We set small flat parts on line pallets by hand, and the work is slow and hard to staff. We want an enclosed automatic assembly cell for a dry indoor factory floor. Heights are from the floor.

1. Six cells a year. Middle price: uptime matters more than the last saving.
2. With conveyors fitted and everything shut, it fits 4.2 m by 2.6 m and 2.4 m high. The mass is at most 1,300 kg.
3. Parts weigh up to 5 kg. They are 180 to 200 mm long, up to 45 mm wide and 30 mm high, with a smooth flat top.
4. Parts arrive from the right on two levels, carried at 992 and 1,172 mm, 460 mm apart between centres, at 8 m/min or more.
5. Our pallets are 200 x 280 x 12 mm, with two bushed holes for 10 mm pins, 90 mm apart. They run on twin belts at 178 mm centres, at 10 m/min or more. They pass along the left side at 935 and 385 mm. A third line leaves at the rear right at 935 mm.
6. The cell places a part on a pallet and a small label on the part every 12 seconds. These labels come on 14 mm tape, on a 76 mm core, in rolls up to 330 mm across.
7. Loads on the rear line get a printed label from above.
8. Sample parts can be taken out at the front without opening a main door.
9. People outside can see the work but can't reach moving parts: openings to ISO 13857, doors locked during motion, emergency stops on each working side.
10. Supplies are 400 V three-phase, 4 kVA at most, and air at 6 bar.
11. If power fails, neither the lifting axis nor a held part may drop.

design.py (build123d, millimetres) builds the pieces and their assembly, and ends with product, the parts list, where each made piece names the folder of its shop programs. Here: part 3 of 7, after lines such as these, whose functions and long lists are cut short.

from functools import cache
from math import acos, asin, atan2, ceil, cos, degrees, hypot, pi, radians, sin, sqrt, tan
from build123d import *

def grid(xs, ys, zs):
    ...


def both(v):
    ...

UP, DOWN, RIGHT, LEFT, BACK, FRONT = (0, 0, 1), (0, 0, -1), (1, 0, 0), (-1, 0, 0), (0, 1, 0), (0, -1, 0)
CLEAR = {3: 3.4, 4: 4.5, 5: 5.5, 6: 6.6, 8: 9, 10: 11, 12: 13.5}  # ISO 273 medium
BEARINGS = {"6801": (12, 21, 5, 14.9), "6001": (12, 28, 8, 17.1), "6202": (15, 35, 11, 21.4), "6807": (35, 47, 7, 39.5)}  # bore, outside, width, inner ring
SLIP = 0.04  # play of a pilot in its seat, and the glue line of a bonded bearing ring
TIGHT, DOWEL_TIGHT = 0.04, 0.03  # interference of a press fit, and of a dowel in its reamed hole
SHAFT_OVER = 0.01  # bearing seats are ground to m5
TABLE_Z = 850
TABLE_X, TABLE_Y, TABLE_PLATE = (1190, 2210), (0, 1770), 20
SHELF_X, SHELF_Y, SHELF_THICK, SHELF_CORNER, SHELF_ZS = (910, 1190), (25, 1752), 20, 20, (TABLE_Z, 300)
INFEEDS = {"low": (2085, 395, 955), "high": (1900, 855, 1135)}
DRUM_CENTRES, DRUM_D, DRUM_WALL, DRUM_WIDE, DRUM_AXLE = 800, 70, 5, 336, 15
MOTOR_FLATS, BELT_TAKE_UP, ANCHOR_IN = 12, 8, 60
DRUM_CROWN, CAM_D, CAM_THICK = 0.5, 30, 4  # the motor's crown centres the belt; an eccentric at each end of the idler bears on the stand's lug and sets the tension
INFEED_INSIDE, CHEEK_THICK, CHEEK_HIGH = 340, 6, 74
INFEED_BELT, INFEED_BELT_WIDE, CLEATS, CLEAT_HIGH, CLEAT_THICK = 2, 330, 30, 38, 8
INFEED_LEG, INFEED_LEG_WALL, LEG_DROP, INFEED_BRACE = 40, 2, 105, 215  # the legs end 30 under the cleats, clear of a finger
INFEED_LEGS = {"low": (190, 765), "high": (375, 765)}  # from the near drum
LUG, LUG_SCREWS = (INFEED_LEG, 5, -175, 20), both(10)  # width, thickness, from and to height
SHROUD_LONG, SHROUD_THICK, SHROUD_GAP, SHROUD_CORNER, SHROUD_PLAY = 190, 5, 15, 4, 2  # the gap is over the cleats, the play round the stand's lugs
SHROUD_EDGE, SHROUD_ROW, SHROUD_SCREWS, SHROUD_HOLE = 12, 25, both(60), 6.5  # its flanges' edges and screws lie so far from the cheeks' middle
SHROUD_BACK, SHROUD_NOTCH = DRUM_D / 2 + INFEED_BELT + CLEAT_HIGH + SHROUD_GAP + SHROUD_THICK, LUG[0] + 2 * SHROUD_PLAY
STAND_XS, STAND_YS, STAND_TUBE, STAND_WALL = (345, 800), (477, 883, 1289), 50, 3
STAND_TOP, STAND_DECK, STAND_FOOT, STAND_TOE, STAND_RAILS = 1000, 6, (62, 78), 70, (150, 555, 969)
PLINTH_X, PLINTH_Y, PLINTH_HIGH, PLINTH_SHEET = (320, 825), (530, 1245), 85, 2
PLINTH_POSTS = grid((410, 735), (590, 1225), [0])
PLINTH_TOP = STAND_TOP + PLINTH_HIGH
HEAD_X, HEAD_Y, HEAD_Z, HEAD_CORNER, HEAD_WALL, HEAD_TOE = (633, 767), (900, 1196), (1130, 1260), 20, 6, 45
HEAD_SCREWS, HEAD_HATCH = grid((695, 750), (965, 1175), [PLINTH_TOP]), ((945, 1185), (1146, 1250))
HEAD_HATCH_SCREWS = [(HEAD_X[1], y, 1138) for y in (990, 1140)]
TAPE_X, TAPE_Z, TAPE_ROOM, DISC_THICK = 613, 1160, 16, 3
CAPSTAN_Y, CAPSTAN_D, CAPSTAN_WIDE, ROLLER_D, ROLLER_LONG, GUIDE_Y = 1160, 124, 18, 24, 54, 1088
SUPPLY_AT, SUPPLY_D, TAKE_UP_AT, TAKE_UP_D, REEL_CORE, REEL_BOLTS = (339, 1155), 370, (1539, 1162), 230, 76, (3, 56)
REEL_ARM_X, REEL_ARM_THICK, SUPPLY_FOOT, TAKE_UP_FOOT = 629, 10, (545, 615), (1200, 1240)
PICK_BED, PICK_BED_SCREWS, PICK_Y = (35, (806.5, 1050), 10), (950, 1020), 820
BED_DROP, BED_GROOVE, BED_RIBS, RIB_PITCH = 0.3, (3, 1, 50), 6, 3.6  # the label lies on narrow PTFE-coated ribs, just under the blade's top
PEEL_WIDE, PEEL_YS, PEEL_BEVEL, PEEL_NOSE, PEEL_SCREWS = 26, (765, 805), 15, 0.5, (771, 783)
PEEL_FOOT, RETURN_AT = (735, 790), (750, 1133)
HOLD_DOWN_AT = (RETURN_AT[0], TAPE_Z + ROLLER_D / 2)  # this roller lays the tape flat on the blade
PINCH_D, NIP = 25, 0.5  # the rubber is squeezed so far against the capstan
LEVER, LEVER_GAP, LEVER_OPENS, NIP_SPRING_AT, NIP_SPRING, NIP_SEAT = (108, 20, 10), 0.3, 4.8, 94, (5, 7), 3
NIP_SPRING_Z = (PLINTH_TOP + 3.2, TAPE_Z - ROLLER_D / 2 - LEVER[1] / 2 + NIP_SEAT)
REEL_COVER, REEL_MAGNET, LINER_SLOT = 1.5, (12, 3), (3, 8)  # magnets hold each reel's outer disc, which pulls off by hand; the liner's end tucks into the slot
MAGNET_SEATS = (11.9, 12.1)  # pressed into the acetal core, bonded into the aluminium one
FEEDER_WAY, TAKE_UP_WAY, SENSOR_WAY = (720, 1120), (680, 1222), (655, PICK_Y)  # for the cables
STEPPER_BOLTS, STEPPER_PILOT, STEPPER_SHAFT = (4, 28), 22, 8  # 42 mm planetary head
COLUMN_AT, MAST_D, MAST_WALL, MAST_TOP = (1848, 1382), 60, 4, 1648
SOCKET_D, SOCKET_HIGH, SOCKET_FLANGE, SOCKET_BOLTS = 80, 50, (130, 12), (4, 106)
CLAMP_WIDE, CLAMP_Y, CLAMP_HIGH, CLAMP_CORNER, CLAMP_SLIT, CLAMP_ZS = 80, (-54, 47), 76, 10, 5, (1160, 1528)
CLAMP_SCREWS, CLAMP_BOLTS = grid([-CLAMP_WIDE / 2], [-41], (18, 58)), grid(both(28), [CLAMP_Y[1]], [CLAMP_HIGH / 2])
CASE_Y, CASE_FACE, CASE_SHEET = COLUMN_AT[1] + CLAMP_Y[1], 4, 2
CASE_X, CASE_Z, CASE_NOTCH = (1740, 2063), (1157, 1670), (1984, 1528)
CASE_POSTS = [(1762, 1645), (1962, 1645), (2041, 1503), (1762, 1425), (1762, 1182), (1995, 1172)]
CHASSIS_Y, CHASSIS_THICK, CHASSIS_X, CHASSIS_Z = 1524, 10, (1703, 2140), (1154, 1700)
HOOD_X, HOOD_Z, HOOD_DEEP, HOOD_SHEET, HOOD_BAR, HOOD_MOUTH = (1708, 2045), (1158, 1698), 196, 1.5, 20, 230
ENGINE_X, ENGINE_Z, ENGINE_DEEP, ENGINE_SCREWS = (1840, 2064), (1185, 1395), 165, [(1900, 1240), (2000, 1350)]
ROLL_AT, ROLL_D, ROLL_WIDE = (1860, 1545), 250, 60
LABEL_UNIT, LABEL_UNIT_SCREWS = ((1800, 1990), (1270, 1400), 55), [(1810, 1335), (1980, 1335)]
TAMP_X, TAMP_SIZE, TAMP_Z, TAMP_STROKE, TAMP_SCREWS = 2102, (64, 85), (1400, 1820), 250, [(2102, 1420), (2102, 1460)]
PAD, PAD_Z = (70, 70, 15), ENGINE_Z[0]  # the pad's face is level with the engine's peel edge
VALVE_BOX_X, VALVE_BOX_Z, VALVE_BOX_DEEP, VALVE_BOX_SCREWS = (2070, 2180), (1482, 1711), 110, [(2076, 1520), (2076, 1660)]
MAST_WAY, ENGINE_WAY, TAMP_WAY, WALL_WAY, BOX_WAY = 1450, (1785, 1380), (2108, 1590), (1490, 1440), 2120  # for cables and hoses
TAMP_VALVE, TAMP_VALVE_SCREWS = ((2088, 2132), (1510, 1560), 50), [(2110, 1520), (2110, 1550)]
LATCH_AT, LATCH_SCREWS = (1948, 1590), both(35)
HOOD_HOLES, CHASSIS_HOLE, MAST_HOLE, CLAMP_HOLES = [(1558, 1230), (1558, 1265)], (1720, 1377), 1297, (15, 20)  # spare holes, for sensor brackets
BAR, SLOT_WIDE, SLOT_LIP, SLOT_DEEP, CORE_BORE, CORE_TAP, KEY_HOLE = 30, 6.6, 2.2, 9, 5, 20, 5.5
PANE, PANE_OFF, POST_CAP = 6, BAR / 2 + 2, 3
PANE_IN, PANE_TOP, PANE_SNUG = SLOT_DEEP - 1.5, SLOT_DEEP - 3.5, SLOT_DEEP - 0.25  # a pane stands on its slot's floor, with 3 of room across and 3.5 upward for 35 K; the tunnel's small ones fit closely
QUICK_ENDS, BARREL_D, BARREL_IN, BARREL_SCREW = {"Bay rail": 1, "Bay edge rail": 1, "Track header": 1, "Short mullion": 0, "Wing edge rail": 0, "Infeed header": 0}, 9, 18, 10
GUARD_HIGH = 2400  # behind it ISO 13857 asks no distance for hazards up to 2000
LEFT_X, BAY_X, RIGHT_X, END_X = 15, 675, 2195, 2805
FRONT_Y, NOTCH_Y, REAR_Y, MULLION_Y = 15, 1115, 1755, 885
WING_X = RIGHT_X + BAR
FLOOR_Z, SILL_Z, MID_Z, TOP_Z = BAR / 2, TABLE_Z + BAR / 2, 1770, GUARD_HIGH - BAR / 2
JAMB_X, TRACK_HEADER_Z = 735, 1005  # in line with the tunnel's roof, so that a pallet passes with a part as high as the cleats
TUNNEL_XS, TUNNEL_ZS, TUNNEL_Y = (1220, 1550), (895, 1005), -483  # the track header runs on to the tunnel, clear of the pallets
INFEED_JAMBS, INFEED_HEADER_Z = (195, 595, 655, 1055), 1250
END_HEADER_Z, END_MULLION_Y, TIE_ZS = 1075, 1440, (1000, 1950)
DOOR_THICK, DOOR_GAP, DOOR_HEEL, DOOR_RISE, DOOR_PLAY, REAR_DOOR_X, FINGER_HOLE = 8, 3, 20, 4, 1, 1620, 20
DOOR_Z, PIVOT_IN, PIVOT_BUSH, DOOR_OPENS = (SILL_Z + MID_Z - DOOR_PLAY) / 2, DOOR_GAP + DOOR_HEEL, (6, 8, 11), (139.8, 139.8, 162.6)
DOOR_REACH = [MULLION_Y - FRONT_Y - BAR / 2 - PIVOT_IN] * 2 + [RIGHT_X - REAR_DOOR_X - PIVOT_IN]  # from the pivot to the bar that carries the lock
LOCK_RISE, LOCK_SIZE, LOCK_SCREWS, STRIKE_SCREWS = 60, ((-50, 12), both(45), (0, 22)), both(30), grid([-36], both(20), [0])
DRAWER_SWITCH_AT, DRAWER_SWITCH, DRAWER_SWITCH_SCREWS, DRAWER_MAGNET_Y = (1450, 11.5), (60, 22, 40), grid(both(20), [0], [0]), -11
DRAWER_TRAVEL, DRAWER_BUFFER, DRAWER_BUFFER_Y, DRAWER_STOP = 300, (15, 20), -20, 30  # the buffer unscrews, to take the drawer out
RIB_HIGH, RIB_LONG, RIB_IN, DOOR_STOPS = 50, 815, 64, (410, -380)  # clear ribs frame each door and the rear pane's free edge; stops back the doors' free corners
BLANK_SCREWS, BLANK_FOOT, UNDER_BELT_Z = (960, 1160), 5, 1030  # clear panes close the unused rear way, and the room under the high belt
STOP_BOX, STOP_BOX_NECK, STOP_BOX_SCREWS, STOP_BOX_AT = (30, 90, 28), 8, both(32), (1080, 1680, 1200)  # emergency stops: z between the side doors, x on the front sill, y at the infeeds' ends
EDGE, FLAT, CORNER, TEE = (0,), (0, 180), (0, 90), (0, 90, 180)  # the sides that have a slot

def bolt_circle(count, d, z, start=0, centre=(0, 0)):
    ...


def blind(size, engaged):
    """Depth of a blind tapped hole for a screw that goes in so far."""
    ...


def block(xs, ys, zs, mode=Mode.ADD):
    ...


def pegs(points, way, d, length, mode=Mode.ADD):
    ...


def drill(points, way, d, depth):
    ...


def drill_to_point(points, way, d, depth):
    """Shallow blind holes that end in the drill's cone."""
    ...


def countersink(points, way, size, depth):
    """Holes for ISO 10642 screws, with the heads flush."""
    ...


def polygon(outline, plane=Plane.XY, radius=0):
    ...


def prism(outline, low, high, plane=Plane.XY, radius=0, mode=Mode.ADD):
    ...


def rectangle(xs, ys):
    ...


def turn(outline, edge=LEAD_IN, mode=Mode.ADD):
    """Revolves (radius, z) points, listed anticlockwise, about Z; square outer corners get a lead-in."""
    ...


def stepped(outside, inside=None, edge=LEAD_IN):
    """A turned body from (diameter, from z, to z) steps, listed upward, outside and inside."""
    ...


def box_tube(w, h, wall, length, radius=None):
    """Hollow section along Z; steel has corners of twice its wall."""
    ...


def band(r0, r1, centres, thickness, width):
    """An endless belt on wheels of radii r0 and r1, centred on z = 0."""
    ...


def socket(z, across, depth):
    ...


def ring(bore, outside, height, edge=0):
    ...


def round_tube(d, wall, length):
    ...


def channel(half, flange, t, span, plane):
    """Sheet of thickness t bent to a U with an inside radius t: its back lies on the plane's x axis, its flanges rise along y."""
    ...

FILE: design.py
def shroud_flange():
    """A flange's free edge, notched for a lug, as (x, height over the shroud's back)."""
    end, notch, edge, floor = SHROUD_LONG / 2, SHROUD_NOTCH / 2, SHROUD_BACK - SHROUD_EDGE, SHROUD_BACK - LUG[3] - SHROUD_PLAY
    return [(end, edge), (notch, edge), (notch, floor), (-notch, floor), (-notch, edge), (-end, edge)]


@cache
def make_infeed_shroud():
    """Made back down; its flanges lie on the cheeks' outer faces."""
    half, ends = INFEED_INSIDE / 2 + CHEEK_THICK + SHROUD_THICK, both(SHROUD_LONG / 2)
    with BuildPart() as p:
        channel(half, SHROUD_BACK, SHROUD_THICK, ends, Plane.YZ)
        prism([(x, -SHROUD_THICK) for x in ends] + shroud_flange(), *both(half), Plane.XZ, SHROUD_CORNER, Mode.INTERSECT)
        drill(grid(SHROUD_SCREWS, [-half], [SHROUD_BACK - SHROUD_ROW]), BACK, SHROUD_HOLE, 2 * half)
    return p.part


@cache
def make_idler_drum():
    with BuildPart() as p:
        round_tube(DRUM_D, DRUM_WALL, DRUM_WIDE)
    return p.part


@cache
def make_drum_hub():
    _, seat, wide, _ = BEARINGS["6202"]
    with BuildPart() as p:
        stepped([(DRUM_D - 2 * DRUM_WALL - 0.1, 0, 18)], [(seat + SLIP, 0, wide), (30, wide, 18)])
    return p.part


def drum_axle(d, middle, half):
    shoulder = DRUM_WIDE / 2 - BEARINGS["6202"][2]
    stepped([(d, -half, -shoulder), (middle, -shoulder, shoulder), (d, shoulder, half)])


@cache
def make_drum_axle():
    with BuildPart() as p:
        drum_axle(DRUM_AXLE + SHAFT_OVER, 19, INFEED_INSIDE / 2)
        drill([(0, 0, -INFEED_INSIDE / 2)], UP, 8, blind(8, 10))
        drill([(0, 0, INFEED_INSIDE / 2)], DOWN, 8, blind(8, 10))
    return p.part


@cache
def drum_motor_core():
    half = INFEED_INSIDE / 2
    with BuildPart() as p:
        drum_axle(DRUM_AXLE, 58, half + CHEEK_THICK)
        for side, end, _ in grid(both(1), both(1), [0]):
            block(both(DRUM_AXLE), (side * MOTOR_FLATS / 2, side * DRUM_AXLE), (end * half, end * (half + CHEEK_THICK)), Mode.SUBTRACT)
        drill([(0, 0, half + CHEEK_THICK)], DOWN, 7, 30 + CHEEK_THICK)  # its lead leaves through the axle
    return p.part


@cache
def drum_motor_shell():
    half, shoulder = DRUM_WIDE / 2, DRUM_WIDE / 2 - BEARINGS["6202"][2] + 0.05
    with BuildPart() as p:
        stepped([(DRUM_D, -half, half)], [(DRUM_AXLE + 0.1, -half, -shoulder), (60, -shoulder, shoulder), (DRUM_AXLE + 0.1, shoulder, half)])
        crown = [(DRUM_D / 2, half / 2), (DRUM_D / 2 - DRUM_CROWN, half), (0, half)]
        turn([(r, -z) for r, z in crown[::-1]] + crown, 0, Mode.INTERSECT)
    return p.part


@cache
def infeed_belt():
    with BuildPart() as p:
        band(DRUM_D / 2, DRUM_D / 2, DRUM_CENTRES, INFEED_BELT, INFEED_BELT_WIDE)
    return p.part


@cache
def cleat():
    with BuildPart() as p:
        prism([(-CLEAT_THICK / 2 - 1, 0), (CLEAT_THICK / 2 + 1, 0), (CLEAT_THICK / 2 - 1, CLEAT_HIGH), (1 - CLEAT_THICK / 2, CLEAT_HIGH)], *both(INFEED_BELT_WIDE / 2 - 1))
    return p.part


def cleat_place(k):
    """Cleats are evenly spaced round the belt, from one that stands straight out at the near drum."""
    r = DRUM_D / 2 + INFEED_BELT
    half = DRUM_CENTRES + pi * r
    far, s = divmod(k * 2 * half / CLEATS + pi * r / 2 + 1e-6, half)
    on_half = Rot(0, 0, 180 - degrees(s / r)) if s < pi * r else Pos(s - pi * r, 0)
    return (Pos(DRUM_CENTRES, 0) * Rot(0, 0, 180) if far else Location()) * on_half * Pos(0, r)


def infeed_tube(length, anchored=False):
    with BuildPart() as p:
        box_tube(INFEED_LEG, INFEED_LEG, INFEED_LEG_WALL, length)
        if anchored:
            drill(grid([0], [INFEED_LEG / 2], (ANCHOR_IN, length - ANCHOR_IN)), FRONT, CLEAR[10], INFEED_LEG)
    return p.part


@cache
def make_low_infeed_leg():
    return infeed_tube(INFEEDS["low"][2] - LEG_DROP)


@cache
def make_high_infeed_leg():
    return infeed_tube(INFEEDS["high"][2] - LEG_DROP)


@cache
def make_low_infeed_sill():
    return infeed_tube(INFEED_LEGS["low"][1] - INFEED_LEGS["low"][0] - INFEED_LEG, anchored=True)


@cache
def make_high_infeed_sill():
    return infeed_tube(INFEED_LEGS["high"][1] - INFEED_LEGS["high"][0] - INFEED_LEG, anchored=True)


@cache
def make_infeed_brace():
    return infeed_tube(INFEED_INSIDE + 2 * CHEEK_THICK - 2 * INFEED_LEG)


@cache
def make_infeed_lug():
    wide, thick, low, high = LUG
    with BuildPart() as p:
        prism(rectangle(both(wide / 2), (low, high)), 0, thick, radius=3)
        drill([(x, 1.2 * x, 0) for x in LUG_SCREWS], UP, CLEAR[5], thick)
    return p.part


# ---------------------------------------------------------------- reel feeder
def stand_tube_of(length):
    with BuildPart() as p:
        box_tube(STAND_TUBE, STAND_TUBE, STAND_WALL, length)
    return p.part


@cache
def make_stand_leg():
    return stand_tube_of(STAND_TOP - STAND_DECK - STAND_FOOT[1])


@cache
def make_stand_rail():
    return stand_tube_of(STAND_YS[1] - STAND_YS[0] - STAND_TUBE)


@cache
def make_stand_middle_leg():
    return stand_tube_of(STAND_TOP - STAND_DECK - STAND_RAILS[0] + STAND_TUBE / 2)


@cache
def make_stand_brace():
    return stand_tube_of(STAND_XS[1] - STAND_XS[0] - STAND_TUBE)


@cache
def make_stand_toe():
    half = STAND_TUBE / 2
    with BuildPart() as p:
        prism(rectangle((-half, STAND_TOE + half), both(half)), 0, STAND_FOOT[1] - STAND_FOOT[0], radius=6)
        drill([(STAND_TOE, 0, 0)], UP, 16, STAND_FOOT[1] - STAND_FOOT[0])
    return p.part


@cache
def make_stand_deck():
    half = STAND_TUBE / 2
    with BuildPart() as p:
        prism(rectangle((STAND_XS[0] - half, STAND_XS[1] + half), (STAND_YS[0] - half, STAND_YS[2] + half)), 0, STAND_DECK, radius=6)
        drill(PLINTH_POSTS, UP, CLEAR[6], STAND_DECK)
        drill([(*FEEDER_WAY, 0)], UP, 30, STAND_DECK)
    return p.part


def pan(half_x, half_y, high, t, corner, short=0):
    """A sheet on z = 0 with four flanges bent up; each stops corner short of the next, and the one at +x a further short at -y."""
    channel(half_x, high, t, both(half_y - corner), Plane.XZ)
    with BuildPart() as across:
        channel(half_y, high, t, both(half_x - corner), Plane.YZ)
    add(across.part)
    if short:
        block((half_x - 2 * t, half_x), (-half_y, corner + short - half_y), (0, high), Mode.SUBTRACT)


def on_plinth(points):
    """The plinth is made upside down, round its own middle."""
    return [(x - sum(PLINTH_X) / 2, sum(PLINTH_Y) / 2 - y, 0) for x, y, *_ in points]


def reel_arm_screws(*feet):
    return [(REEL_ARM_X + REEL_ARM_THICK / 2, y, PLINTH_TOP) for near, far in feet for y in (near + 8, far - 8)]

@cache
def make_feeder_plinth():
    with BuildPart() as p:
        pan((PLINTH_X[1] - PLINTH_X[0]) / 2, (PLINTH_Y[1] - PLINTH_Y[0]) / 2, PLINTH_HIGH, PLINTH_SHEET, 2 * PLINTH_SHEET)
        drill(on_plinth(PLINTH_POSTS + HEAD_SCREWS), UP, CLEAR[6], PLINTH_SHEET)
        drill(on_plinth(reel_arm_screws(SUPPLY_FOOT, PEEL_FOOT, TAKE_UP_FOOT)), UP, CLEAR[5], PLINTH_SHEET)
        drill(on_plinth([FEEDER_WAY, TAKE_UP_WAY, SENSOR_WAY]), UP, 14, PLINTH_SHEET)
        drill(on_plinth([(HEAD_X[0] - LEVER_GAP - LEVER[2] / 2, GUIDE_Y + NIP_SPRING_AT)]), UP, CLEAR[4], PLINTH_SHEET)
    return p.part


@cache
def make_plinth_post():
    high = PLINTH_HIGH - PLINTH_SHEET
    with BuildPart() as p:
        stepped([(25, 0, high)])
        drill([(0, 0, 0)], UP, 6, blind(6, 10))
        drill([(0, 0, high)], DOWN, 6, blind(6, 10))
    return p.part


def roller_axes():
    """Of the pinch roller and the guide roller."""
    return [(CAPSTAN_Y, TAPE_Z - PINCH_D / 2 + NIP), (GUIDE_Y, TAPE_Z - ROLLER_D / 2)]


def stepper_holes(at, x):
    return [(x, a, b) for a, b, _ in bolt_circle(*STEPPER_BOLTS, 0, 45, at)]


@cache
def make_feeder_head():
    (x0, x1), (y0, y1), (z0, z1), w = HEAD_X, HEAD_Y, HEAD_Z, HEAD_WALL
    capstan, (pinch, guide) = (CAPSTAN_Y, TAPE_Z + CAPSTAN_D / 2), roller_axes()
    with BuildPart() as p:
        prism(rectangle(HEAD_X, HEAD_Y), z0, z1, radius=HEAD_CORNER)
        prism(rectangle((x0 + HEAD_TOE, x1), (y0 + HEAD_TOE, y1)), PLINTH_TOP, z0, radius=HEAD_CORNER)
        prism(rectangle((x0 + w, x1 - w), (y0 + w, y1 - w)), z0 + w, z1 - w, radius=HEAD_CORNER - w, mode=Mode.SUBTRACT)
        prism(rectangle((x0 + HEAD_TOE + w, x1 - w), (y0 + HEAD_TOE + w, y1 - w)), PLINTH_TOP + 14, z0 + w, radius=HEAD_CORNER - w, mode=Mode.SUBTRACT)
        pegs([(x0 + w, *guide)], RIGHT, 22, 8)
        block((x1 - 22, x1), *HEAD_HATCH, Mode.SUBTRACT)
        drill([(x0, *guide)], RIGHT, 7, 14)
        drill([(x0, *pinch)], RIGHT, 22, 2)
        drill([(x0, *capstan)], RIGHT, STEPPER_PILOT + 0.4, w)
        drill(stepper_holes(capstan, x0), RIGHT, CLEAR[3], w)
        drill(stepper_holes(capstan, x0), RIGHT, 6.4, 2)
        drill(grid([x0], PICK_BED_SCREWS, [TAPE_Z - BED_DROP - PICK_BED[2] / 2]), RIGHT, CLEAR[4], w)
        drill(HEAD_SCREWS, UP, 7, 14)
        drill(HEAD_HATCH_SCREWS, LEFT, 5, w)
        drill([(*FEEDER_WAY, PLINTH_TOP)], UP, 14, 14)
    return p.part


@cache
def make_head_hatch():
    (y0, y1), (z0, z1) = HEAD_HATCH
    with BuildPart() as p:
        prism(rectangle((y0 - 8, y1), (z0 - 15, z1 + 6)), 0, 2, radius=4)
        drill([(y, z, 0) for _, y, z in HEAD_HATCH_SCREWS], UP, CLEAR[4], 2)
    return p.part


@cache
def stepper_case():
    """Its face is z = 0, its shaft points to +z."""
    with BuildPart() as p:
        prism(rectangle(both(21), both(21)), -76, -36, radius=5)
        stepped([(36, -36, 0), (STEPPER_PILOT, 0, 2)])
        drill([(0, 0, 2)], DOWN, STEPPER_SHAFT + 0.1, 12)
        drill([(0, 0, -10)], DOWN, 20.1, 20)
        drill(bolt_circle(*STEPPER_BOLTS, 0, 45), DOWN, 3, 9)
    return p.part


@cache
def stepper_output():
    with BuildPart() as p:
        stepped([(20, -29.95, -10.05), (STEPPER_SHAFT - 0.02, -10.05, 32)])
        block((STEPPER_SHAFT / 2 - 0.5, STEPPER_SHAFT), both(STEPPER_SHAFT), (8, 32), Mode.SUBTRACT)
    return p.part


@cache
def make_capstan():
    with BuildPart() as p:
        stepped([(26, -CAPSTAN_WIDE / 2 - 9, -CAPSTAN_WIDE / 2), (CAPSTAN_D, *both(CAPSTAN_WIDE / 2))], [(STEPPER_SHAFT, -CAPSTAN_WIDE / 2 - 9, CAPSTAN_WIDE / 2)])
        drill([(0, 0, -CAPSTAN_WIDE / 2 - 4.5)], RIGHT, 4, 14)
    return p.part


@cache
def make_guide_roller():
    with BuildPart() as p:
        stepped([(ROLLER_D, 0, ROLLER_LONG)], [(8.1, 0, ROLLER_LONG)])
    return p.part


@cache
def make_pinch_lever():
    """Along x from its pivot, with y up."""
    long, high, thick = LEVER
    with BuildPart() as p:
        prism(rectangle((-high / 2, long), both(high / 2)), 0, thick, radius=4)
        drill([(0, 0, 0)], UP, 8.05, thick)
        drill([(CAPSTAN_Y - GUIDE_Y, 0, 0)], UP, 6, thick)
        drill([(NIP_SPRING_AT, -high / 2, thick / 2)], BACK, NIP_SPRING[1] + 0.2, NIP_SEAT)
    return p.part


@cache
def make_nip_spring():
    with BuildPart() as p:
        round_tube(NIP_SPRING[1], (NIP_SPRING[1] - NIP_SPRING[0]) / 2, NIP_SPRING_Z[1] - NIP_SPRING_Z[0])
    return p.part


@cache
def shoulder_screw(shoulder, long):
    """ISO 7379."""
    thread, tail, head, high = {8: (6, 11, 13, 5.5), 12: (10, 16, 18, 9)}[shoulder]
    with BuildPart() as p:
        stepped([(thread, -tail, 0), (shoulder - 0.03, 0, long), (head, long, long + high)], edge=0)
        socket(long + high, shoulder / 2, high * 0.55)
    return p.part


def bed_grooves():
    return [TAPE_X - HEAD_X[0] + (k - BED_RIBS / 2) * RIB_PITCH for k in range(BED_RIBS + 1)]


@cache
def make_pick_bed():
    wide, ys, thick = PICK_BED
    with BuildPart() as p:
        block((-wide, 0), ys, (-thick, 0))
        with BuildSketch():
            with Locations(*[(x, ys[0]) for x in bed_grooves()]):
                SlotCenterToCenter(2 * BED_GROOVE[2], BED_GROOVE[0], rotation=90)
        extrude(amount=-BED_GROOVE[1], mode=Mode.SUBTRACT)
        drill(grid([0], PICK_BED_SCREWS, [-thick / 2]), LEFT, 4, blind(4, 10))
        drill([(TAPE_X - HEAD_X[0], PICK_Y, 0)], DOWN, 6, thick)  # the label sensor looks up through it
    return p.part


def peel_outline():
    """With x along the tape and y up from it; the liner turns back round the nose, and the label goes straight on."""
    (y0, y1), thick = PEEL_YS, PICK_BED[2]
    return [(y0, -thick), (y1 - PEEL_BEVEL, -thick), (y1, -PEEL_NOSE), (y1, 0), (y0, 0)]


@cache
def make_peel_blade():
    with BuildPart() as p:
        prism(peel_outline(), -PEEL_WIDE, 0)
        drill(grid(PEEL_SCREWS, [-PICK_BED[2] / 2], [0]), DOWN, 4, blind(4, 6))
    return p.part


@cache
def make_peel_post():
    with BuildPart() as p:
        prism(rectangle(PEEL_FOOT, (PLINTH_TOP, HOLD_DOWN_AT[1] + 10)), 0, REEL_ARM_THICK)
        drill([(y, PLINTH_TOP, REEL_ARM_THICK / 2) for _, y, _ in reel_arm_screws(PEEL_FOOT)], BACK, 5, blind(5, 10))
        drill(grid(PEEL_SCREWS, [TAPE_Z - PICK_BED[2] / 2], [0]), UP, CLEAR[4], REEL_ARM_THICK)
        drill(flat([RETURN_AT, HOLD_DOWN_AT]), UP, 6, REEL_ARM_THICK)
    return p.part


def reel_arm(foot, at, toward):
    """Lies in its own XY, with x along the tape and y the height."""
    (y, z), near, far = at, *foot[::-toward]
    with BuildPart() as p:
        prism([(far, PLINTH_TOP), (near, PLINTH_TOP), (near + toward * 12, PLINTH_TOP), (y + toward * 26, z - 26), (y + toward * 26, z + 26), (y - toward * 26, z + 26), (far, PLINTH_TOP + 32)][::toward], 0, REEL_ARM_THICK)
        drill([(b, PLINTH_TOP, REEL_ARM_THICK / 2) for _, b, _ in reel_arm_screws(foot)], BACK, 5, blind(5, 10))
        if toward < 0:
            drill([(y, z, 0)], UP, 10, REEL_ARM_THICK)
        else:
            drill([(y, z, 0)], UP, STEPPER_PILOT + 0.4, REEL_ARM_THICK)
            drill(bolt_circle(*STEPPER_BOLTS, 0, 45, at), UP, CLEAR[3], REEL_ARM_THICK)
    return p.part


@cache
def make_supply_arm():
    return reel_arm(SUPPLY_FOOT, SUPPLY_AT, -1)


@cache
def make_take_up_arm():
    return reel_arm(TAKE_UP_FOOT, TAKE_UP_AT, 1)


def reel_disc(d, thick, screwed):
    """Four windows show how much tape is left."""
    near, far = round(0.21 * d), round(0.39 * d)
    with BuildPart() as p:
        pegs([(0, 0, 0)], UP, d, thick)
        for angle in range(0, 360, 90):
            prism([(near, -0.025 * d), (far, -0.05 * d), (far, 0.05 * d), (near, 0.025 * d)], 0, thick, Plane.XY.rotated((0, 0, angle)), 3, Mode.SUBTRACT)
        drill([(0, 0, 0)], UP, 26, thick)
        if screwed:
            drill(bolt_circle(*REEL_BOLTS, 0, 60), UP, CLEAR[4], thick)
    return p.part


@cache
def make_supply_disc():
    return reel_disc(SUPPLY_D, DISC_THICK, True)


@cache
def make_supply_cover():
    return reel_disc(SUPPLY_D, REEL_COVER, False)


@cache
def make_take_up_disc():
    return reel_disc(TAKE_UP_D, DISC_THICK, True)


@cache
def make_take_up_cover():
    return reel_disc(TAKE_UP_D, REEL_COVER, False)


def reel_core(bore, magnet_seat):
    half = TAPE_ROOM / 2
    stepped([(25.8, -half - DISC_THICK, -half), (REEL_CORE, -half, half), (25.8, half, half + DISC_THICK)], [(bore, -half - DISC_THICK, half + DISC_THICK)])
    drill(bolt_circle(*REEL_BOLTS, -half, 60), UP, 4, TAPE_ROOM)
    drill(bolt_circle(*REEL_BOLTS, half, 30), DOWN, magnet_seat, REEL_MAGNET[1])


@cache
def make_supply_core():
    with BuildPart() as p:
        reel_core(12.1, MAGNET_SEATS[0])
    return p.part


@cache
def make_take_up_core():
    with BuildPart() as p:
        reel_core(STEPPER_SHAFT, MAGNET_SEATS[1])
        drill([(0, 0, 0)], RIGHT, 5, REEL_CORE)
        block(both(LINER_SLOT[0] / 2), (REEL_CORE / 2 - LINER_SLOT[1], REEL_CORE), both(TAPE_ROOM), Mode.SUBTRACT)
    return p.part


# ---------------------------------------------------------------- labeller
@cache
def make_mast_socket():
    d, thick = SOCKET_FLANGE
    with BuildPart() as p:
        stepped([(d, 0, thick), (SOCKET_D, thick, SOCKET_HIGH)], [(44, 0, 5), (MAST_D + 0.2, 5, SOCKET_HIGH)], 1)
        drill(bolt_circle(*SOCKET_BOLTS, 0, 45), UP, CLEAR[8], thick)
        drill([(0, 0, 32)], RIGHT, 8, SOCKET_D)
        drill([(0, 0, 32)], FRONT, 8, SOCKET_D)
    return p.part


@cache
def make_mast():
    with BuildPart() as p:
        round_tube(MAST_D, MAST_WALL, MAST_TOP - TABLE_Z - 5)
        drill([(0, 0, MAST_WAY - TABLE_Z - 5)], BACK, 22, MAST_D)  # cable way
        drill([(0, 0, MAST_HOLE - TABLE_Z - 5)], LEFT, CLEAR[6], MAST_D)
    return p.part


@cache
def mast_edging():
    """Grommet strip round the edge of the mast's cable way"""
    with BuildPart() as p:
        pegs([(0, 0, 0)], BACK, 22, MAST_D)
        drill([(0, 0, 0)], BACK, 18.5, MAST_D)
        add(Pos(0, 0, -MAST_D / 2) * ring(MAST_D - 2 * MAST_WALL - 2, MAST_D, MAST_D, 0), mode=Mode.INTERSECT)
    return p.part


@cache
def make_mast_clamp():
    w, (y0, y1), c = CLAMP_WIDE / 2, CLAMP_Y, CLAMP_CORNER
    with BuildPart() as p:
        prism([(-w + c / 2, y0), (w - c / 2, y0), (w, y0 + c / 2), (w, y1), (-w, y1), (-w, y0 + c / 2)], 0, CLAMP_HIGH)
        drill([(0, 0, 0)], UP, MAST_D + 0.05, CLAMP_HIGH)
        block(both(CLAMP_SLIT / 2), (y0, 0), (0, CLAMP_HIGH), Mode.SUBTRACT)
        drill(CLAMP_SCREWS, RIGHT, 8, CLAMP_WIDE)
        drill(CLAMP_SCREWS, RIGHT, CLEAR[8], w)
        drill(CLAMP_SCREWS, RIGHT, 14, 12)
        drill(CLAMP_BOLTS, FRONT, 8, blind(8, 12))
        drill_to_point([(CLAMP_HOLES[0], y0, CLAMP_HIGH / 2)], BACK, 7.5, 10)
        drill_to_point([(-w, CLAMP_HOLES[1], CLAMP_HIGH / 2)], RIGHT, 7.5, 10)
    return p.part


def flat(points, z=0):
    return [(x, y, z) for x, y in points]


@cache
def make_case_front():
    (x0, x1), (z0, z1), (xn, zn) = CASE_X, CASE_Z, CASE_NOTCH
    with BuildPart() as p:
        prism([(x0, z0), (x1, z0), (x1, zn), (xn, zn), (xn, z1), (x0, z1)], 0, CASE_FACE, radius=2 * CASE_SHEET)
        drill(flat(CASE_POSTS), UP, CLEAR[8], CASE_FACE)
        drill([(COLUMN_AT[0] + x, z + high, 0) for z in CLAMP_ZS for x, _, high in CLAMP_BOLTS], UP, CLEAR[8], CASE_FACE)
        drill([(COLUMN_AT[0], MAST_WAY, 0)], UP, 22, CASE_FACE)
    return p.part


def case_lines():
    """Middle lines of the two strips that make the case's wall."""
    t = CASE_SHEET / 2
    x0, x1, z0, z1, xn, zn = CASE_X[0] + t, CASE_X[1] - t, CASE_Z[0] + t, CASE_Z[1] - t, CASE_NOTCH[0] - t, CASE_NOTCH[1] - t
    return {"lower": [(x0, z1 - 4), (x0, z0), (x1 - 3, z0)], "upper": [(x0 + 3, z1), (xn, z1), (xn, zn), (x1, zn), (x1, z0 + 3)]}


def case_strip(kind, ways=()):
    with BuildPart() as p:
        with BuildSketch():
            with BuildLine():
                FilletPolyline(*case_lines()[kind], radius=1.5 * CASE_SHEET)
            trace(line_width=CASE_SHEET)
        extrude(amount=CHASSIS_Y - CASE_Y - CASE_FACE - 0.5)
        for y, z in ways:
            drill([(CASE_X[1], z, CHASSIS_Y - 0.5 - y)], LEFT, 14, CASE_SHEET)
    return p.part


@cache
def make_case_wall():
    return case_strip("lower")


@cache
def make_case_roof():
    return case_strip("upper", [WALL_WAY])


@cache
def make_case_post():
    high = CHASSIS_Y - CASE_Y - CASE_FACE
    with BuildPart() as p:
        stepped([(20, 0, high)])
        drill([(0, 0, 0)], UP, 8, blind(8, 12))
        drill([(0, 0, high)], DOWN, 8, blind(8, 12))
    return p.part


def hood_corners():
    return [(x, z) for x in (HOOD_X[0] + HOOD_BAR / 2, HOOD_X[1] - HOOD_BAR / 2) for z in (HOOD_Z[0] + HOOD_BAR / 2, HOOD_Z[1] - HOOD_BAR / 2)]


@cache
def make_labeller_chassis():
    """z = 0 is its rear face, on which the print engine sits."""
    with BuildPart() as p:
        prism(rectangle(CHASSIS_X, CHASSIS_Z), 0, CHASSIS_THICK, radius=4)
        countersink(flat(CASE_POSTS), UP, 8, CHASSIS_THICK)
        drill(flat(hood_corners() + ENGINE_SCREWS + TAMP_SCREWS), UP, CLEAR[6], CHASSIS_THICK)
        drill(flat([ROLL_AT, CHASSIS_HOLE]), UP, CLEAR[8], CHASSIS_THICK)
        drill(flat(LABEL_UNIT_SCREWS), UP, 5, CHASSIS_THICK)
        countersink(flat(VALVE_BOX_SCREWS + TAMP_VALVE_SCREWS), UP, 4, CHASSIS_THICK)
        drill(flat([ENGINE_WAY, TAMP_WAY]), UP, 20, CHASSIS_THICK)
    return p.part


def on_hood(points):
    return [(x - sum(HOOD_X) / 2, z - sum(HOOD_Z) / 2, 0) for x, z in points]


@cache
def make_labeller_hood():
    """A pan whose corners lie on the four bars; labels leave under its short flange."""
    hx, hy, t = (HOOD_X[1] - HOOD_X[0]) / 2, (HOOD_Z[1] - HOOD_Z[0]) / 2, HOOD_SHEET
    with BuildPart() as p:
        pan(hx, hy, HOOD_DEEP - 1, t, HOOD_BAR + 1, HOOD_MOUTH)
        for sx, sy, _ in grid(both(1), both(1), [0]):
            block((sx * (hx - HOOD_BAR - 4), sx * (hx - 2 * t)), (sy * (hy - HOOD_BAR - 4), sy * (hy - 2 * t)), (0, t))
        drill(on_hood(hood_corners()), UP, CLEAR[6], t)
        drill([(-hx, z - sum(HOOD_Z) / 2, CHASSIS_Y + CHASSIS_THICK + HOOD_DEEP - y) for y, z in HOOD_HOLES], RIGHT, CLEAR[5], t)
        drill([(LATCH_AT[0] - sum(HOOD_X) / 2, hy, CHASSIS_Y + CHASSIS_THICK + HOOD_DEEP - LATCH_AT[1] + d) for d in LATCH_SCREWS], FRONT, CLEAR[4], t)
    return p.part


@cache
def make_hood_bar():
    long = HOOD_DEEP - HOOD_SHEET
    with BuildPart() as p:
        block(both(HOOD_BAR / 2), both(HOOD_BAR / 2), (0, long))
        drill([(0, 0, 0)], UP, 6, blind(6, 11))
        drill([(0, 0, long)], DOWN, 6, blind(6, 11))
    return p.part


@cache
def hood_handle():
    with BuildPart() as p:
        prism(rectangle(both(9), both(47)), 0, 16, radius=6)
        block(both(9), both(26), (0, 9), Mode.SUBTRACT)
        drill(grid([0], LATCH_SCREWS, [0]), UP, 4, 11)
    return p.part


@cache
def print_engine():
    with BuildPart() as p:
        prism(rectangle(ENGINE_X, ENGINE_Z), -ENGINE_DEEP, 0, radius=8)
        drill(flat(ENGINE_SCREWS), DOWN, 6, 14)
    return p.part


@cache
def make_roll_spindle():
    with BuildPart() as p:
        stepped([(90, 0, 12), (40, 12, ROLL_WIDE + 30)])
        drill([(0, 0, 0)], UP, 8, blind(8, 15))
    return p.part


@cache
def label_controller():
    xs, zs, deep = LABEL_UNIT
    with BuildPart() as p:
        block(xs, zs, (0, 2))
        prism(rectangle((xs[0] + 20, xs[1] - 20), zs), 2, deep, radius=4)
        drill(flat(LABEL_UNIT_SCREWS), UP, CLEAR[5], 2)
    return p.part


@cache
def tamp_valve():
    xs, zs, deep = TAMP_VALVE
    with BuildPart() as p:
        prism(rectangle(xs, zs), 0, deep, radius=3)
        drill(flat(TAMP_VALVE_SCREWS), UP, 4, 13)
    return p.part


@cache
def tamp_cylinder():
    (wide, deep), (low, high) = TAMP_SIZE, TAMP_Z
    with BuildPart() as p:
        prism(rectangle(both(wide / 2), both(deep / 2)), low, high, radius=4)
        pegs([(-12, 16, high)], UP, 20, 8)
        drill([(0, 0, high - 150)], DOWN, 20.1, TAMP_STROKE + 10)
        drill([(0, 0, low)], UP, 12.1, high - low - 150)
        drill([(0, 28, low)], UP, 12.1, high - low - 130)
        drill([(0, -deep / 2, z) for _, z in TAMP_SCREWS], BACK, 6, 14)
    return p.part


@cache
def tamp_rod():
    foot, top = PAD_Z + PAD[2], TAMP_Z[1] - 150
    with BuildPart() as p:
        block(both(25), (-20, 38), (foot, foot + 12))
        pegs([(0, 0, foot), (0, 28, foot)], UP, 12, top - foot)
        pegs([(0, 0, top)], DOWN, 20, 10)
        drill(grid(both(17), [0], [foot]), UP, CLEAR[5], 12)
        drill([(0, 0, foot)], UP, 4, top - foot)
    return p.part


@cache
def make_tamp_pad():
    """Vacuum comes down the hollow rod into the recess, and holds the label on the face."""
    long, wide, thick = PAD
    with BuildPart() as p:
        block(both(long / 2), both(wide / 2), (0, thick))
        drill(grid(both(17), [0], [thick]), DOWN, 5, blind(5, 8))
        drill([(0, 0, thick)], DOWN, 24, 5)
        drill(bolt_circle(4, 18, 0, 45), UP, 3, thick)
    return p.part


@cache
def make_valve_box():
    """Upright; y = 0 lies on the chassis."""
    (x0, x1), deep, c, w = VALVE_BOX_X, VALVE_BOX_DEEP, 24, 3
    plan = lambda i: [(x0 + i, 0), (x0 + i, c - deep + i / 2), (x0 + c + i / 2, i - deep), (x1 - i, i - deep), (x1 - i, -i), (CHASSIS_X[1] - 4, -i), (CHASSIS_X[1] - 4, 0)]
    with BuildPart() as p:
        prism([(x0, 0), (x0, c - deep), (x0 + c, -deep), (x1, -deep), (x1, 0)], *VALVE_BOX_Z)
        prism(plan(w), VALVE_BOX_Z[0] + w, VALVE_BOX_Z[1] - w, mode=Mode.SUBTRACT)
        pegs([(x, 0, z) for x, z in VALVE_BOX_SCREWS], FRONT, 10, 16)
        drill([(x, 0, z) for x, z in VALVE_BOX_SCREWS], FRONT, 5, 13)
        drill([(BOX_WAY, WALL_WAY[0] - CHASSIS_Y, VALVE_BOX_Z[0])], UP, 14, w)
    return p.part


# ---------------------------------------------------------------- guard
@cache
def profile_section(slots):
    h, floor = BAR / 2, BAR / 2 - SLOT_DEEP
    chamber = [(floor, -4), (h - 4.5, -8.2), (h - SLOT_LIP, -8.2), (h - SLOT_LIP, 8.2), (h - 4.5, 8.2), (floor, 4)]
    with BuildSketch() as sketch:
        Rectangle(BAR, BAR)
        chamfer(sketch.vertices(), 1)
        Circle(CORE_BORE / 2, mode=Mode.SUBTRACT)
        with GridLocations(23.6, 23.6, 2, 2):
            Rectangle(3, 3, mode=Mode.SUBTRACT)
        for angle in range(0, 360, 90):
            add(polygon(chamber), rotation=angle, mode=Mode.SUBTRACT)
            if angle in slots:
                add(polygon(rectangle((h - 3, h), both(SLOT_WIDE / 2))), rotation=angle, mode=Mode.SUBTRACT)
    return sketch.sketch


def guard_bar(length, slots, ends=2, keys=(), cross_keys=(), pivots=(), quick=None, anchored=False, stop_box_at=None):
    """Along Z, tapped M6 at so many ends, or cross drilled for a quick connector; the key holes reach the screws of the bars that meet it."""
    with BuildPart() as p:
        extrude(profile_section(slots), length)
        for end, (z, way) in enumerate(((0, UP), (length, DOWN))[:ends]):
            if end == quick:
                drill([(0, -BAR / 2, z + way[2] * BARREL_IN)], BACK, BARREL_D, BAR)
            else:
                drill([(0, 0, z)], way, 6, CORE_TAP)
        for z in keys:
            drill([(-BAR / 2, 0, z)], RIGHT, KEY_HOLE, BAR)
        for z in cross_keys:
            drill([(0, -BAR / 2, z)], BACK, KEY_HOLE, BAR)
        for z in pivots:
            drill([(BAR / 2, 0, z)], LEFT, PIVOT_BUSH[1], BAR)
        if stop_box_at:
            drill(grid([0], [-BAR / 2], [stop_box_at + z for z in STOP_BOX_SCREWS]), BACK, KEY_HOLE, BAR)
            drill([(0, -BAR / 2, stop_box_at)], BACK, STOP_BOX_NECK + 0.5, BAR)
        if anchored:
            anchors = grid([BAR / 2], [0], (ANCHOR_IN, length - ANCHOR_IN))
            drill(anchors, LEFT, 7, BAR)
            drill_to_point(anchors, LEFT, 11, SLOT_DEEP + 3)
    return p.part


def clear(a, b):
    """The opening between two bars."""
    return abs(b - a) - BAR


def lock_holes(foot, sides):
    """For the lock and the stops of a door that is the right way up (1) or turned over (-1)."""
    return [DOOR_Z + side * z - foot for side in sides for z in (*DOOR_STOPS, *[LOCK_RISE + z for z in LOCK_SCREWS])]


def table_post(slots, ties=(), cross_keys=()):
    keys = [z - TABLE_Z for z in (SILL_Z, MID_Z, TOP_Z)]
    return guard_bar(GUARD_HIGH - POST_CAP - TABLE_Z, slots, 1, keys + [z - TABLE_Z for z in ties], [*keys, *cross_keys])


def pane(xs, zs, ways=(), ends=(PANE_IN, PANE_IN), edges=(SLOT_DEEP, PANE_TOP)):
    """For the opening between bars at xs and zs, from its lower left corner. At a way through it, (jambs, header), it enters the slots of that frame too."""
    x0, z0, bite = xs[0] + BAR / 2, zs[0] + BAR / 2, BAR / 2 - PANE_IN
    with BuildPart() as p:
        block((-ends[0], clear(*xs) + ends[1]), (-edges[0], clear(*zs) + edges[1]), both(PANE / 2))
        for jambs, header in ways:
            left, right, over, floor = jambs[0] - bite, jambs[-1] + bite, header + PANE_OFF, header + BAR / 2 - SLOT_DEEP
            tongues = [q for a, b in zip(jambs, jambs[1:]) for q in ((a + PANE_OFF, over), (a + PANE_OFF, floor), (b - PANE_OFF, floor), (b - PANE_OFF, over))]
            notch = [(left, z0 - BAR), (left, over), *tongues, (right, over), (right, z0 - BAR)]
            prism([(x - x0, z - z0) for x, z in notch[::-1]], *both(PANE / 2), radius=4, mode=Mode.SUBTRACT)
    return p.part


@cache
def make_corner_post():
    return guard_bar(GUARD_HIGH - POST_CAP, CORNER, 0, *[(FLOOR_Z, SILL_Z, END_HEADER_Z, MID_Z, TOP_Z)] * 2)


@cache
def make_bay_post():
    return guard_bar(GUARD_HIGH - POST_CAP, TEE, 0, (FLOOR_Z, SILL_Z, MID_Z, TOP_Z), [FLOOR_Z])


@cache
def make_front_table_post():
    return table_post(CORNER)


@cache
def make_wing_table_post():
    return table_post(TEE, TIE_ZS, lock_holes(TABLE_Z, [1]) + [INFEED_HEADER_Z - TABLE_Z])


@cache
def make_side_edge_rail():
    return guard_bar(clear(FRONT_Y, REAR_Y), EDGE, keys=[MULLION_Y - BAR], anchored=True)


@cache
def make_side_rail():
    return guard_bar(clear(FRONT_Y, REAR_Y), FLAT, keys=[MULLION_Y - BAR], pivots=(PIVOT_IN, clear(FRONT_Y, REAR_Y) - PIVOT_IN))


@cache
def make_tall_mullion():
    return guard_bar(clear(SILL_Z, MID_Z), FLAT, cross_keys=lock_holes(SILL_Z + BAR / 2, both(1)), stop_box_at=STOP_BOX_AT[0] - SILL_Z - BAR / 2)


@cache
def make_short_mullion():
    return guard_bar(clear(MID_Z, TOP_Z), FLAT, quick=QUICK_ENDS["Short mullion"])


@cache
def make_bay_edge_rail():
    return guard_bar(clear(LEFT_X, BAY_X), EDGE, quick=QUICK_ENDS["Bay edge rail"])


@cache
def make_bay_rail():
    return guard_bar(clear(LEFT_X, BAY_X), FLAT, quick=QUICK_ENDS["Bay rail"])


@cache
def make_long_edge_rail():
    return guard_bar(clear(BAY_X, RIGHT_X), EDGE)


@cache
def make_long_rail():
    return guard_bar(clear(BAY_X, RIGHT_X), FLAT, pivots=[REAR_DOOR_X + PIVOT_IN - BAY_X - BAR / 2])


@cache
def make_sill_stub():
    return guard_bar(clear(BAY_X, JAMB_X), EDGE)


@cache
def make_track_jamb():
    return guard_bar(TRACK_HEADER_Z + BAR / 2 - TABLE_Z, FLAT, 0, (BAR / 2, TRACK_HEADER_Z - TABLE_Z))


@cache
def make_track_header():
    return guard_bar(clear(JAMB_X, TUNNEL_XS[0]), EDGE, quick=QUICK_ENDS["Track header"])


@cache
def make_front_sill():
    return guard_bar(clear(TUNNEL_XS[1], RIGHT_X), EDGE, stop_box_at=STOP_BOX_AT[1] - TUNNEL_XS[1] - BAR / 2)


@cache
def make_rear_sill():
    return guard_bar(clear(TUNNEL_XS[0], RIGHT_X), EDGE, pivots=[REAR_DOOR_X + PIVOT_IN - TUNNEL_XS[0] - BAR / 2])


@cache
def make_right_edge_rail():
    return guard_bar(clear(FRONT_Y, NOTCH_Y), EDGE, keys=[MULLION_Y - BAR])


@cache
def make_right_rail():
    return guard_bar(clear(FRONT_Y, NOTCH_Y), FLAT, keys=[MULLION_Y - BAR])


@cache
def make_right_mullion():
    return guard_bar(clear(INFEED_HEADER_Z, MID_Z), FLAT)


@cache
def make_right_sill():
    return guard_bar(clear(FRONT_Y, INFEED_JAMBS[0]), EDGE)


@cache
def make_infeed_jamb():
    return guard_bar(INFEED_HEADER_Z + BAR / 2 - TABLE_Z, FLAT, 1, [z - TABLE_Z for z in (SILL_Z, INFEED_HEADER_Z)])


@cache
def make_infeed_header():
    return guard_bar(clear(*INFEED_JAMBS[:2]), EDGE, keys=[MULLION_Y - INFEED_JAMBS[2] - BAR / 2], quick=QUICK_ENDS["Infeed header"])


@cache
def make_wing_edge_rail():
    return guard_bar(clear(WING_X, END_X), EDGE, quick=QUICK_ENDS["Wing edge rail"])


@cache
def make_end_edge_rail():
    return guard_bar(clear(NOTCH_Y, REAR_Y), EDGE, anchored=True)


@cache
def make_end_rail():
    return guard_bar(clear(NOTCH_Y, REAR_Y), FLAT, keys=[END_MULLION_Y - NOTCH_Y - BAR / 2], stop_box_at=STOP_BOX_AT[2] - NOTCH_Y - BAR / 2)


@cache
def make_end_mullion():
    return guard_bar(clear(SILL_Z, END_HEADER_Z), EDGE)


@cache
def make_tunnel_post():
    return guard_bar(TUNNEL_ZS[1] + BAR / 2 - TABLE_Z, TEE, 1, [z - TABLE_Z for z in (SILL_Z, TUNNEL_ZS[1])], [z - TABLE_Z for z in TUNNEL_ZS])


@cache
def make_tunnel_bar():
    return guard_bar(clear(*TUNNEL_XS), CORNER)


@cache
def make_tunnel_rail():
    return guard_bar(clear(TUNNEL_Y, FRONT_Y), CORNER, 1)


@cache
def make_drawer_post():
    return guard_bar(TUNNEL_ZS[1] - TUNNEL_ZS[0] + BAR, EDGE, 0, (BAR / 2, TUNNEL_ZS[1] - TUNNEL_ZS[0] + BAR / 2))


@cache
def make_side_lower_pane():
    return pane((FRONT_Y, REAR_Y), (FLOOR_Z, SILL_Z))


def door(reach):
    """The origin lies on the pivots' line, half way up; z points into the cell."""
    with BuildPart() as p:
        block((-DOOR_HEEL, reach - BAR / 2 - DOOR_GAP), both((clear(SILL_Z, MID_Z) - DOOR_PLAY) / 2 - DOOR_RISE), both(DOOR_THICK / 2))
        drill([(reach + x, LOCK_RISE + y, -DOOR_THICK / 2) for x, y, _ in STRIKE_SCREWS], UP, CLEAR[4], DOOR_THICK)
        drill([(reach - 3 * BAR, -LOCK_RISE, -DOOR_THICK / 2)], UP, FINGER_HOLE, DOOR_THICK)
    return p.part


@cache
def make_side_door():
    return door(DOOR_REACH[0])


@cache
def make_rear_door():
    return door(DOOR_REACH[2])


def rib(long):
    """It stands on its edge y = 0, solvent-bonded to the sheet."""
    with BuildPart() as p:
        block(both(long / 2), (0, RIB_HIGH), both(DOOR_THICK / 2))
    return p.part


@cache
def make_upright_rib():
    return rib(RIB_LONG)


@cache
def make_side_door_rib():
    return rib(DOOR_REACH[0] - RIB_IN - DOOR_THICK)


@cache
def make_rear_door_rib():
    return rib(DOOR_REACH[2] - RIB_IN - DOOR_THICK)


@cache
def door_stop():
    """z = 0 lies on the bar's inner face."""
    with BuildPart() as p:
        prism(rectangle((-40, 10), both(11)), 0, 14, radius=3)
        pegs([(-30, 0, 0)], DOWN, 16, (BAR - DOOR_THICK) / 2)
        drill([(0, 0, 0)], UP, 5, 14)
    return p.part


@cache
def stop_box():
    wide, long, deep = STOP_BOX
    with BuildPart() as p:
        prism(rectangle(both(wide / 2), both(long / 2)), 0, deep, radius=4)
        stepped([(20, deep, deep + 10), (32, deep + 10, deep + 22)], edge=1.5)
        drill(grid([0], STOP_BOX_SCREWS, [0]), UP, 5, 14)
        pegs([(0, 0, 0)], DOWN, STOP_BOX_NECK, BAR)  # the lead's sleeve, through the bar
    return p.part


@cache
def pivot_bush():
    bore, outside, deep = PIVOT_BUSH
    with BuildPart() as p:
        stepped([(outside + TIGHT, -deep, 0), (12, 0, 1)], [(bore + 0.05, -deep, 1)], 0.3)
    return p.part


@cache
def pivot_clip():
    """Its own two screws clamp it on the door's corner."""
    with BuildPart() as p:
        block(both(DOOR_HEEL), both(DOOR_THICK / 2 + 2.5), (1, 24))
        block(both(DOOR_HEEL), both(DOOR_THICK / 2), (DOOR_RISE, 24), Mode.SUBTRACT)
        pegs([(0, 0, 1)], DOWN, PIVOT_BUSH[0], PIVOT_BUSH[2])
    return p.part


@cache
def guard_lock():
    """z = 0 lies on the bar's inner face; the door shuts against the part that stands past the bar."""
    with BuildPart() as p:
        prism(rectangle(*LOCK_SIZE[:2]), *LOCK_SIZE[2], radius=3)
        drill(grid([0], LOCK_SCREWS, [0]), UP, 5, 14)
    return p.part

@cache
def lock_strike():
    deep = (BAR - DOOR_THICK) / 2
    with BuildPart() as p:
        prism(rectangle((LOCK_SIZE[0][0], -22), both(35)), -deep, 0, radius=3)
        drill(STRIKE_SCREWS, DOWN, 4, deep)
    return p.part


@cache
def drawer_switch():
    long, wide, high = DRAWER_SWITCH
    with BuildPart() as p:
        prism(rectangle(both(long / 2), both(wide / 2)), 0, high, radius=2)
        drill(DRAWER_SWITCH_SCREWS, UP, CLEAR[5], high)
    return p.part


@cache
def drawer_magnet():
    long, wide, _ = DRAWER_SWITCH
    with BuildPart() as p:
        prism(rectangle(both(long / 2), both(wide / 2)), -16, 0, radius=2)
        drill(DRAWER_SWITCH_SCREWS, DOWN, 4, 13)
    return p.part


@cache
def make_top_pane():
    return pane((FRONT_Y, MULLION_Y), (MID_Z, TOP_Z))


@cache
def make_bay_lower_pane():
    return pane((LEFT_X, BAY_X), (FLOOR_Z, SILL_Z))


@cache
def make_bay_pane():
    return pane((LEFT_X, BAY_X), (SILL_Z, MID_Z))


@cache
def make_bay_top_pane():
    return pane((LEFT_X, BAY_X), (MID_Z, TOP_Z))


@cache
def make_long_top_pane():
    return pane((BAY_X, RIGHT_X), (MID_Z, TOP_Z))


@cache
def make_front_pane():
    return pane((BAY_X, RIGHT_X), (SILL_Z, MID_Z), [((JAMB_X, *TUNNEL_XS), TRACK_HEADER_Z)])


@cache
def make_rear_pane():
    return pane((BAY_X, REAR_DOOR_X), (SILL_Z, MID_Z), [((JAMB_X, TUNNEL_XS[0]), TRACK_HEADER_Z)], (PANE_IN, BAR / 2))


def blank_screws(z):
    return grid(BLANK_SCREWS, [top - SHELF_THICK / 2 for top in SHELF_ZS], [z])


@cache
def make_blanking_pane():
    """In the slots of the bay post and the rear jambs, and screwed to the ends of both shelves; y is the height over the floor."""
    bite = BAR / 2 - PANE_IN
    post, left, table, right, top = BAY_X + bite, JAMB_X + bite, TABLE_X[0] - 2, TUNNEL_XS[0] - bite, TRACK_HEADER_Z - PANE_OFF
    with BuildPart() as p:
        prism([(post, BLANK_FOOT), (table, BLANK_FOOT), (table, TABLE_Z + 2), (right, TABLE_Z + 2), (right, top), (left, top), (left, TABLE_Z - 2), (post, TABLE_Z - 2)], *both(PANE / 2), radius=4)
        drill(blank_screws(-PANE / 2), UP, 6.5, PANE)
    return p.part


@cache
def make_infeed_pane():
    return pane(INFEED_JAMBS[2:], (TABLE_Z - BAR / 2, UNDER_BELT_Z + BAR / 2), edges=(0, 0))


@cache
def make_right_pane():
    return pane((FRONT_Y, MULLION_Y), (SILL_Z, MID_Z), [(INFEED_JAMBS[:2], INFEED_HEADER_Z), (INFEED_JAMBS[2:], INFEED_HEADER_Z)])


@cache
def make_right_corner_pane():
    return pane((MULLION_Y, NOTCH_Y), (SILL_Z, MID_Z), [(INFEED_JAMBS[2:], INFEED_HEADER_Z)])


@cache
def make_right_top_pane():
    return pane((MULLION_Y, NOTCH_Y), (MID_Z, TOP_Z))


@cache
def make_wing_pane():
    return pane((WING_X, END_X), (FLOOR_Z, TOP_Z))


@cache
def make_end_lower_pane():
    return pane((NOTCH_Y, REAR_Y), (FLOOR_Z, SILL_Z))


@cache
def make_end_upper_pane():
    return pane((NOTCH_Y, REAR_Y), (END_HEADER_Z, TOP_Z))


@cache
def make_end_side_pane():
    return pane((NOTCH_Y, END_MULLION_Y), (SILL_Z, END_HEADER_Z))


@cache
def make_tunnel_side():
    return pane((TUNNEL_Y, FRONT_Y), TUNNEL_ZS, ends=(-0.25, PANE_SNUG), edges=(SLOT_DEEP, PANE_SNUG - 0.25))


@cache
def make_tunnel_roof():
    return pane((TUNNEL_Y, FRONT_Y), TUNNEL_XS, ends=(-0.25, -0.25), edges=(PANE_SNUG, PANE_SNUG))


@cache
def make_drawer_floor():
    """It slides in the lower rails; its tongue is bonded into the drawer's bar."""
    long, wide, r = clear(TUNNEL_Y, FRONT_Y), clear(*TUNNEL_XS), 4
    with BuildPart() as p:
        prism([(0.5, -PANE_SNUG), (long, -PANE_SNUG), (long, wide + PANE_SNUG), (0.5, wide + PANE_SNUG), (0.5, wide - r), (-SLOT_DEEP, wide - r), (-SLOT_DEEP, r), (0.5, r)], *both(PANE / 2), radius=r)
        drill([(long + DRAWER_MAGNET_Y, DRAWER_SWITCH_AT[0] + x - TUNNEL_XS[0] - BAR / 2, -PANE / 2) for x, *_ in DRAWER_SWITCH_SCREWS], UP, CLEAR[4], PANE)
        drill([(long + DRAWER_BUFFER_Y, wide / 2, -PANE / 2)], UP, CLEAR[4], PANE)
    return p.part


@cache
def make_drawer_front():
    return pane(TUNNEL_XS, TUNNEL_ZS, ends=(PANE_SNUG, PANE_SNUG), edges=(PANE_SNUG, PANE_SNUG))


@cache
def make_drawer_stop():
    """Bonded under both lower rails; the buffer under the drawer's tail meets it."""
    with BuildPart() as p:
        block(both((TUNNEL_XS[1] - TUNNEL_XS[0] + BAR) / 2 - 1), (-DRAWER_STOP, 0), (-PANE, 0))
    return p.part


@cache
def drawer_buffer():
    d, high = DRAWER_BUFFER
    with BuildPart() as p:
        stepped([(d, -high, 0)], edge=1)
        drill([(0, 0, 0)], DOWN, 4, 13)
    return p.part


@cache
def post_cap():
    with BuildPart() as p:
        prism(rectangle(both(BAR / 2), both(BAR / 2)), 0, POST_CAP, radius=1.5)
        pegs([(0, 0, 0)], DOWN, CORE_BORE + 0.4, 7)
    return p.part
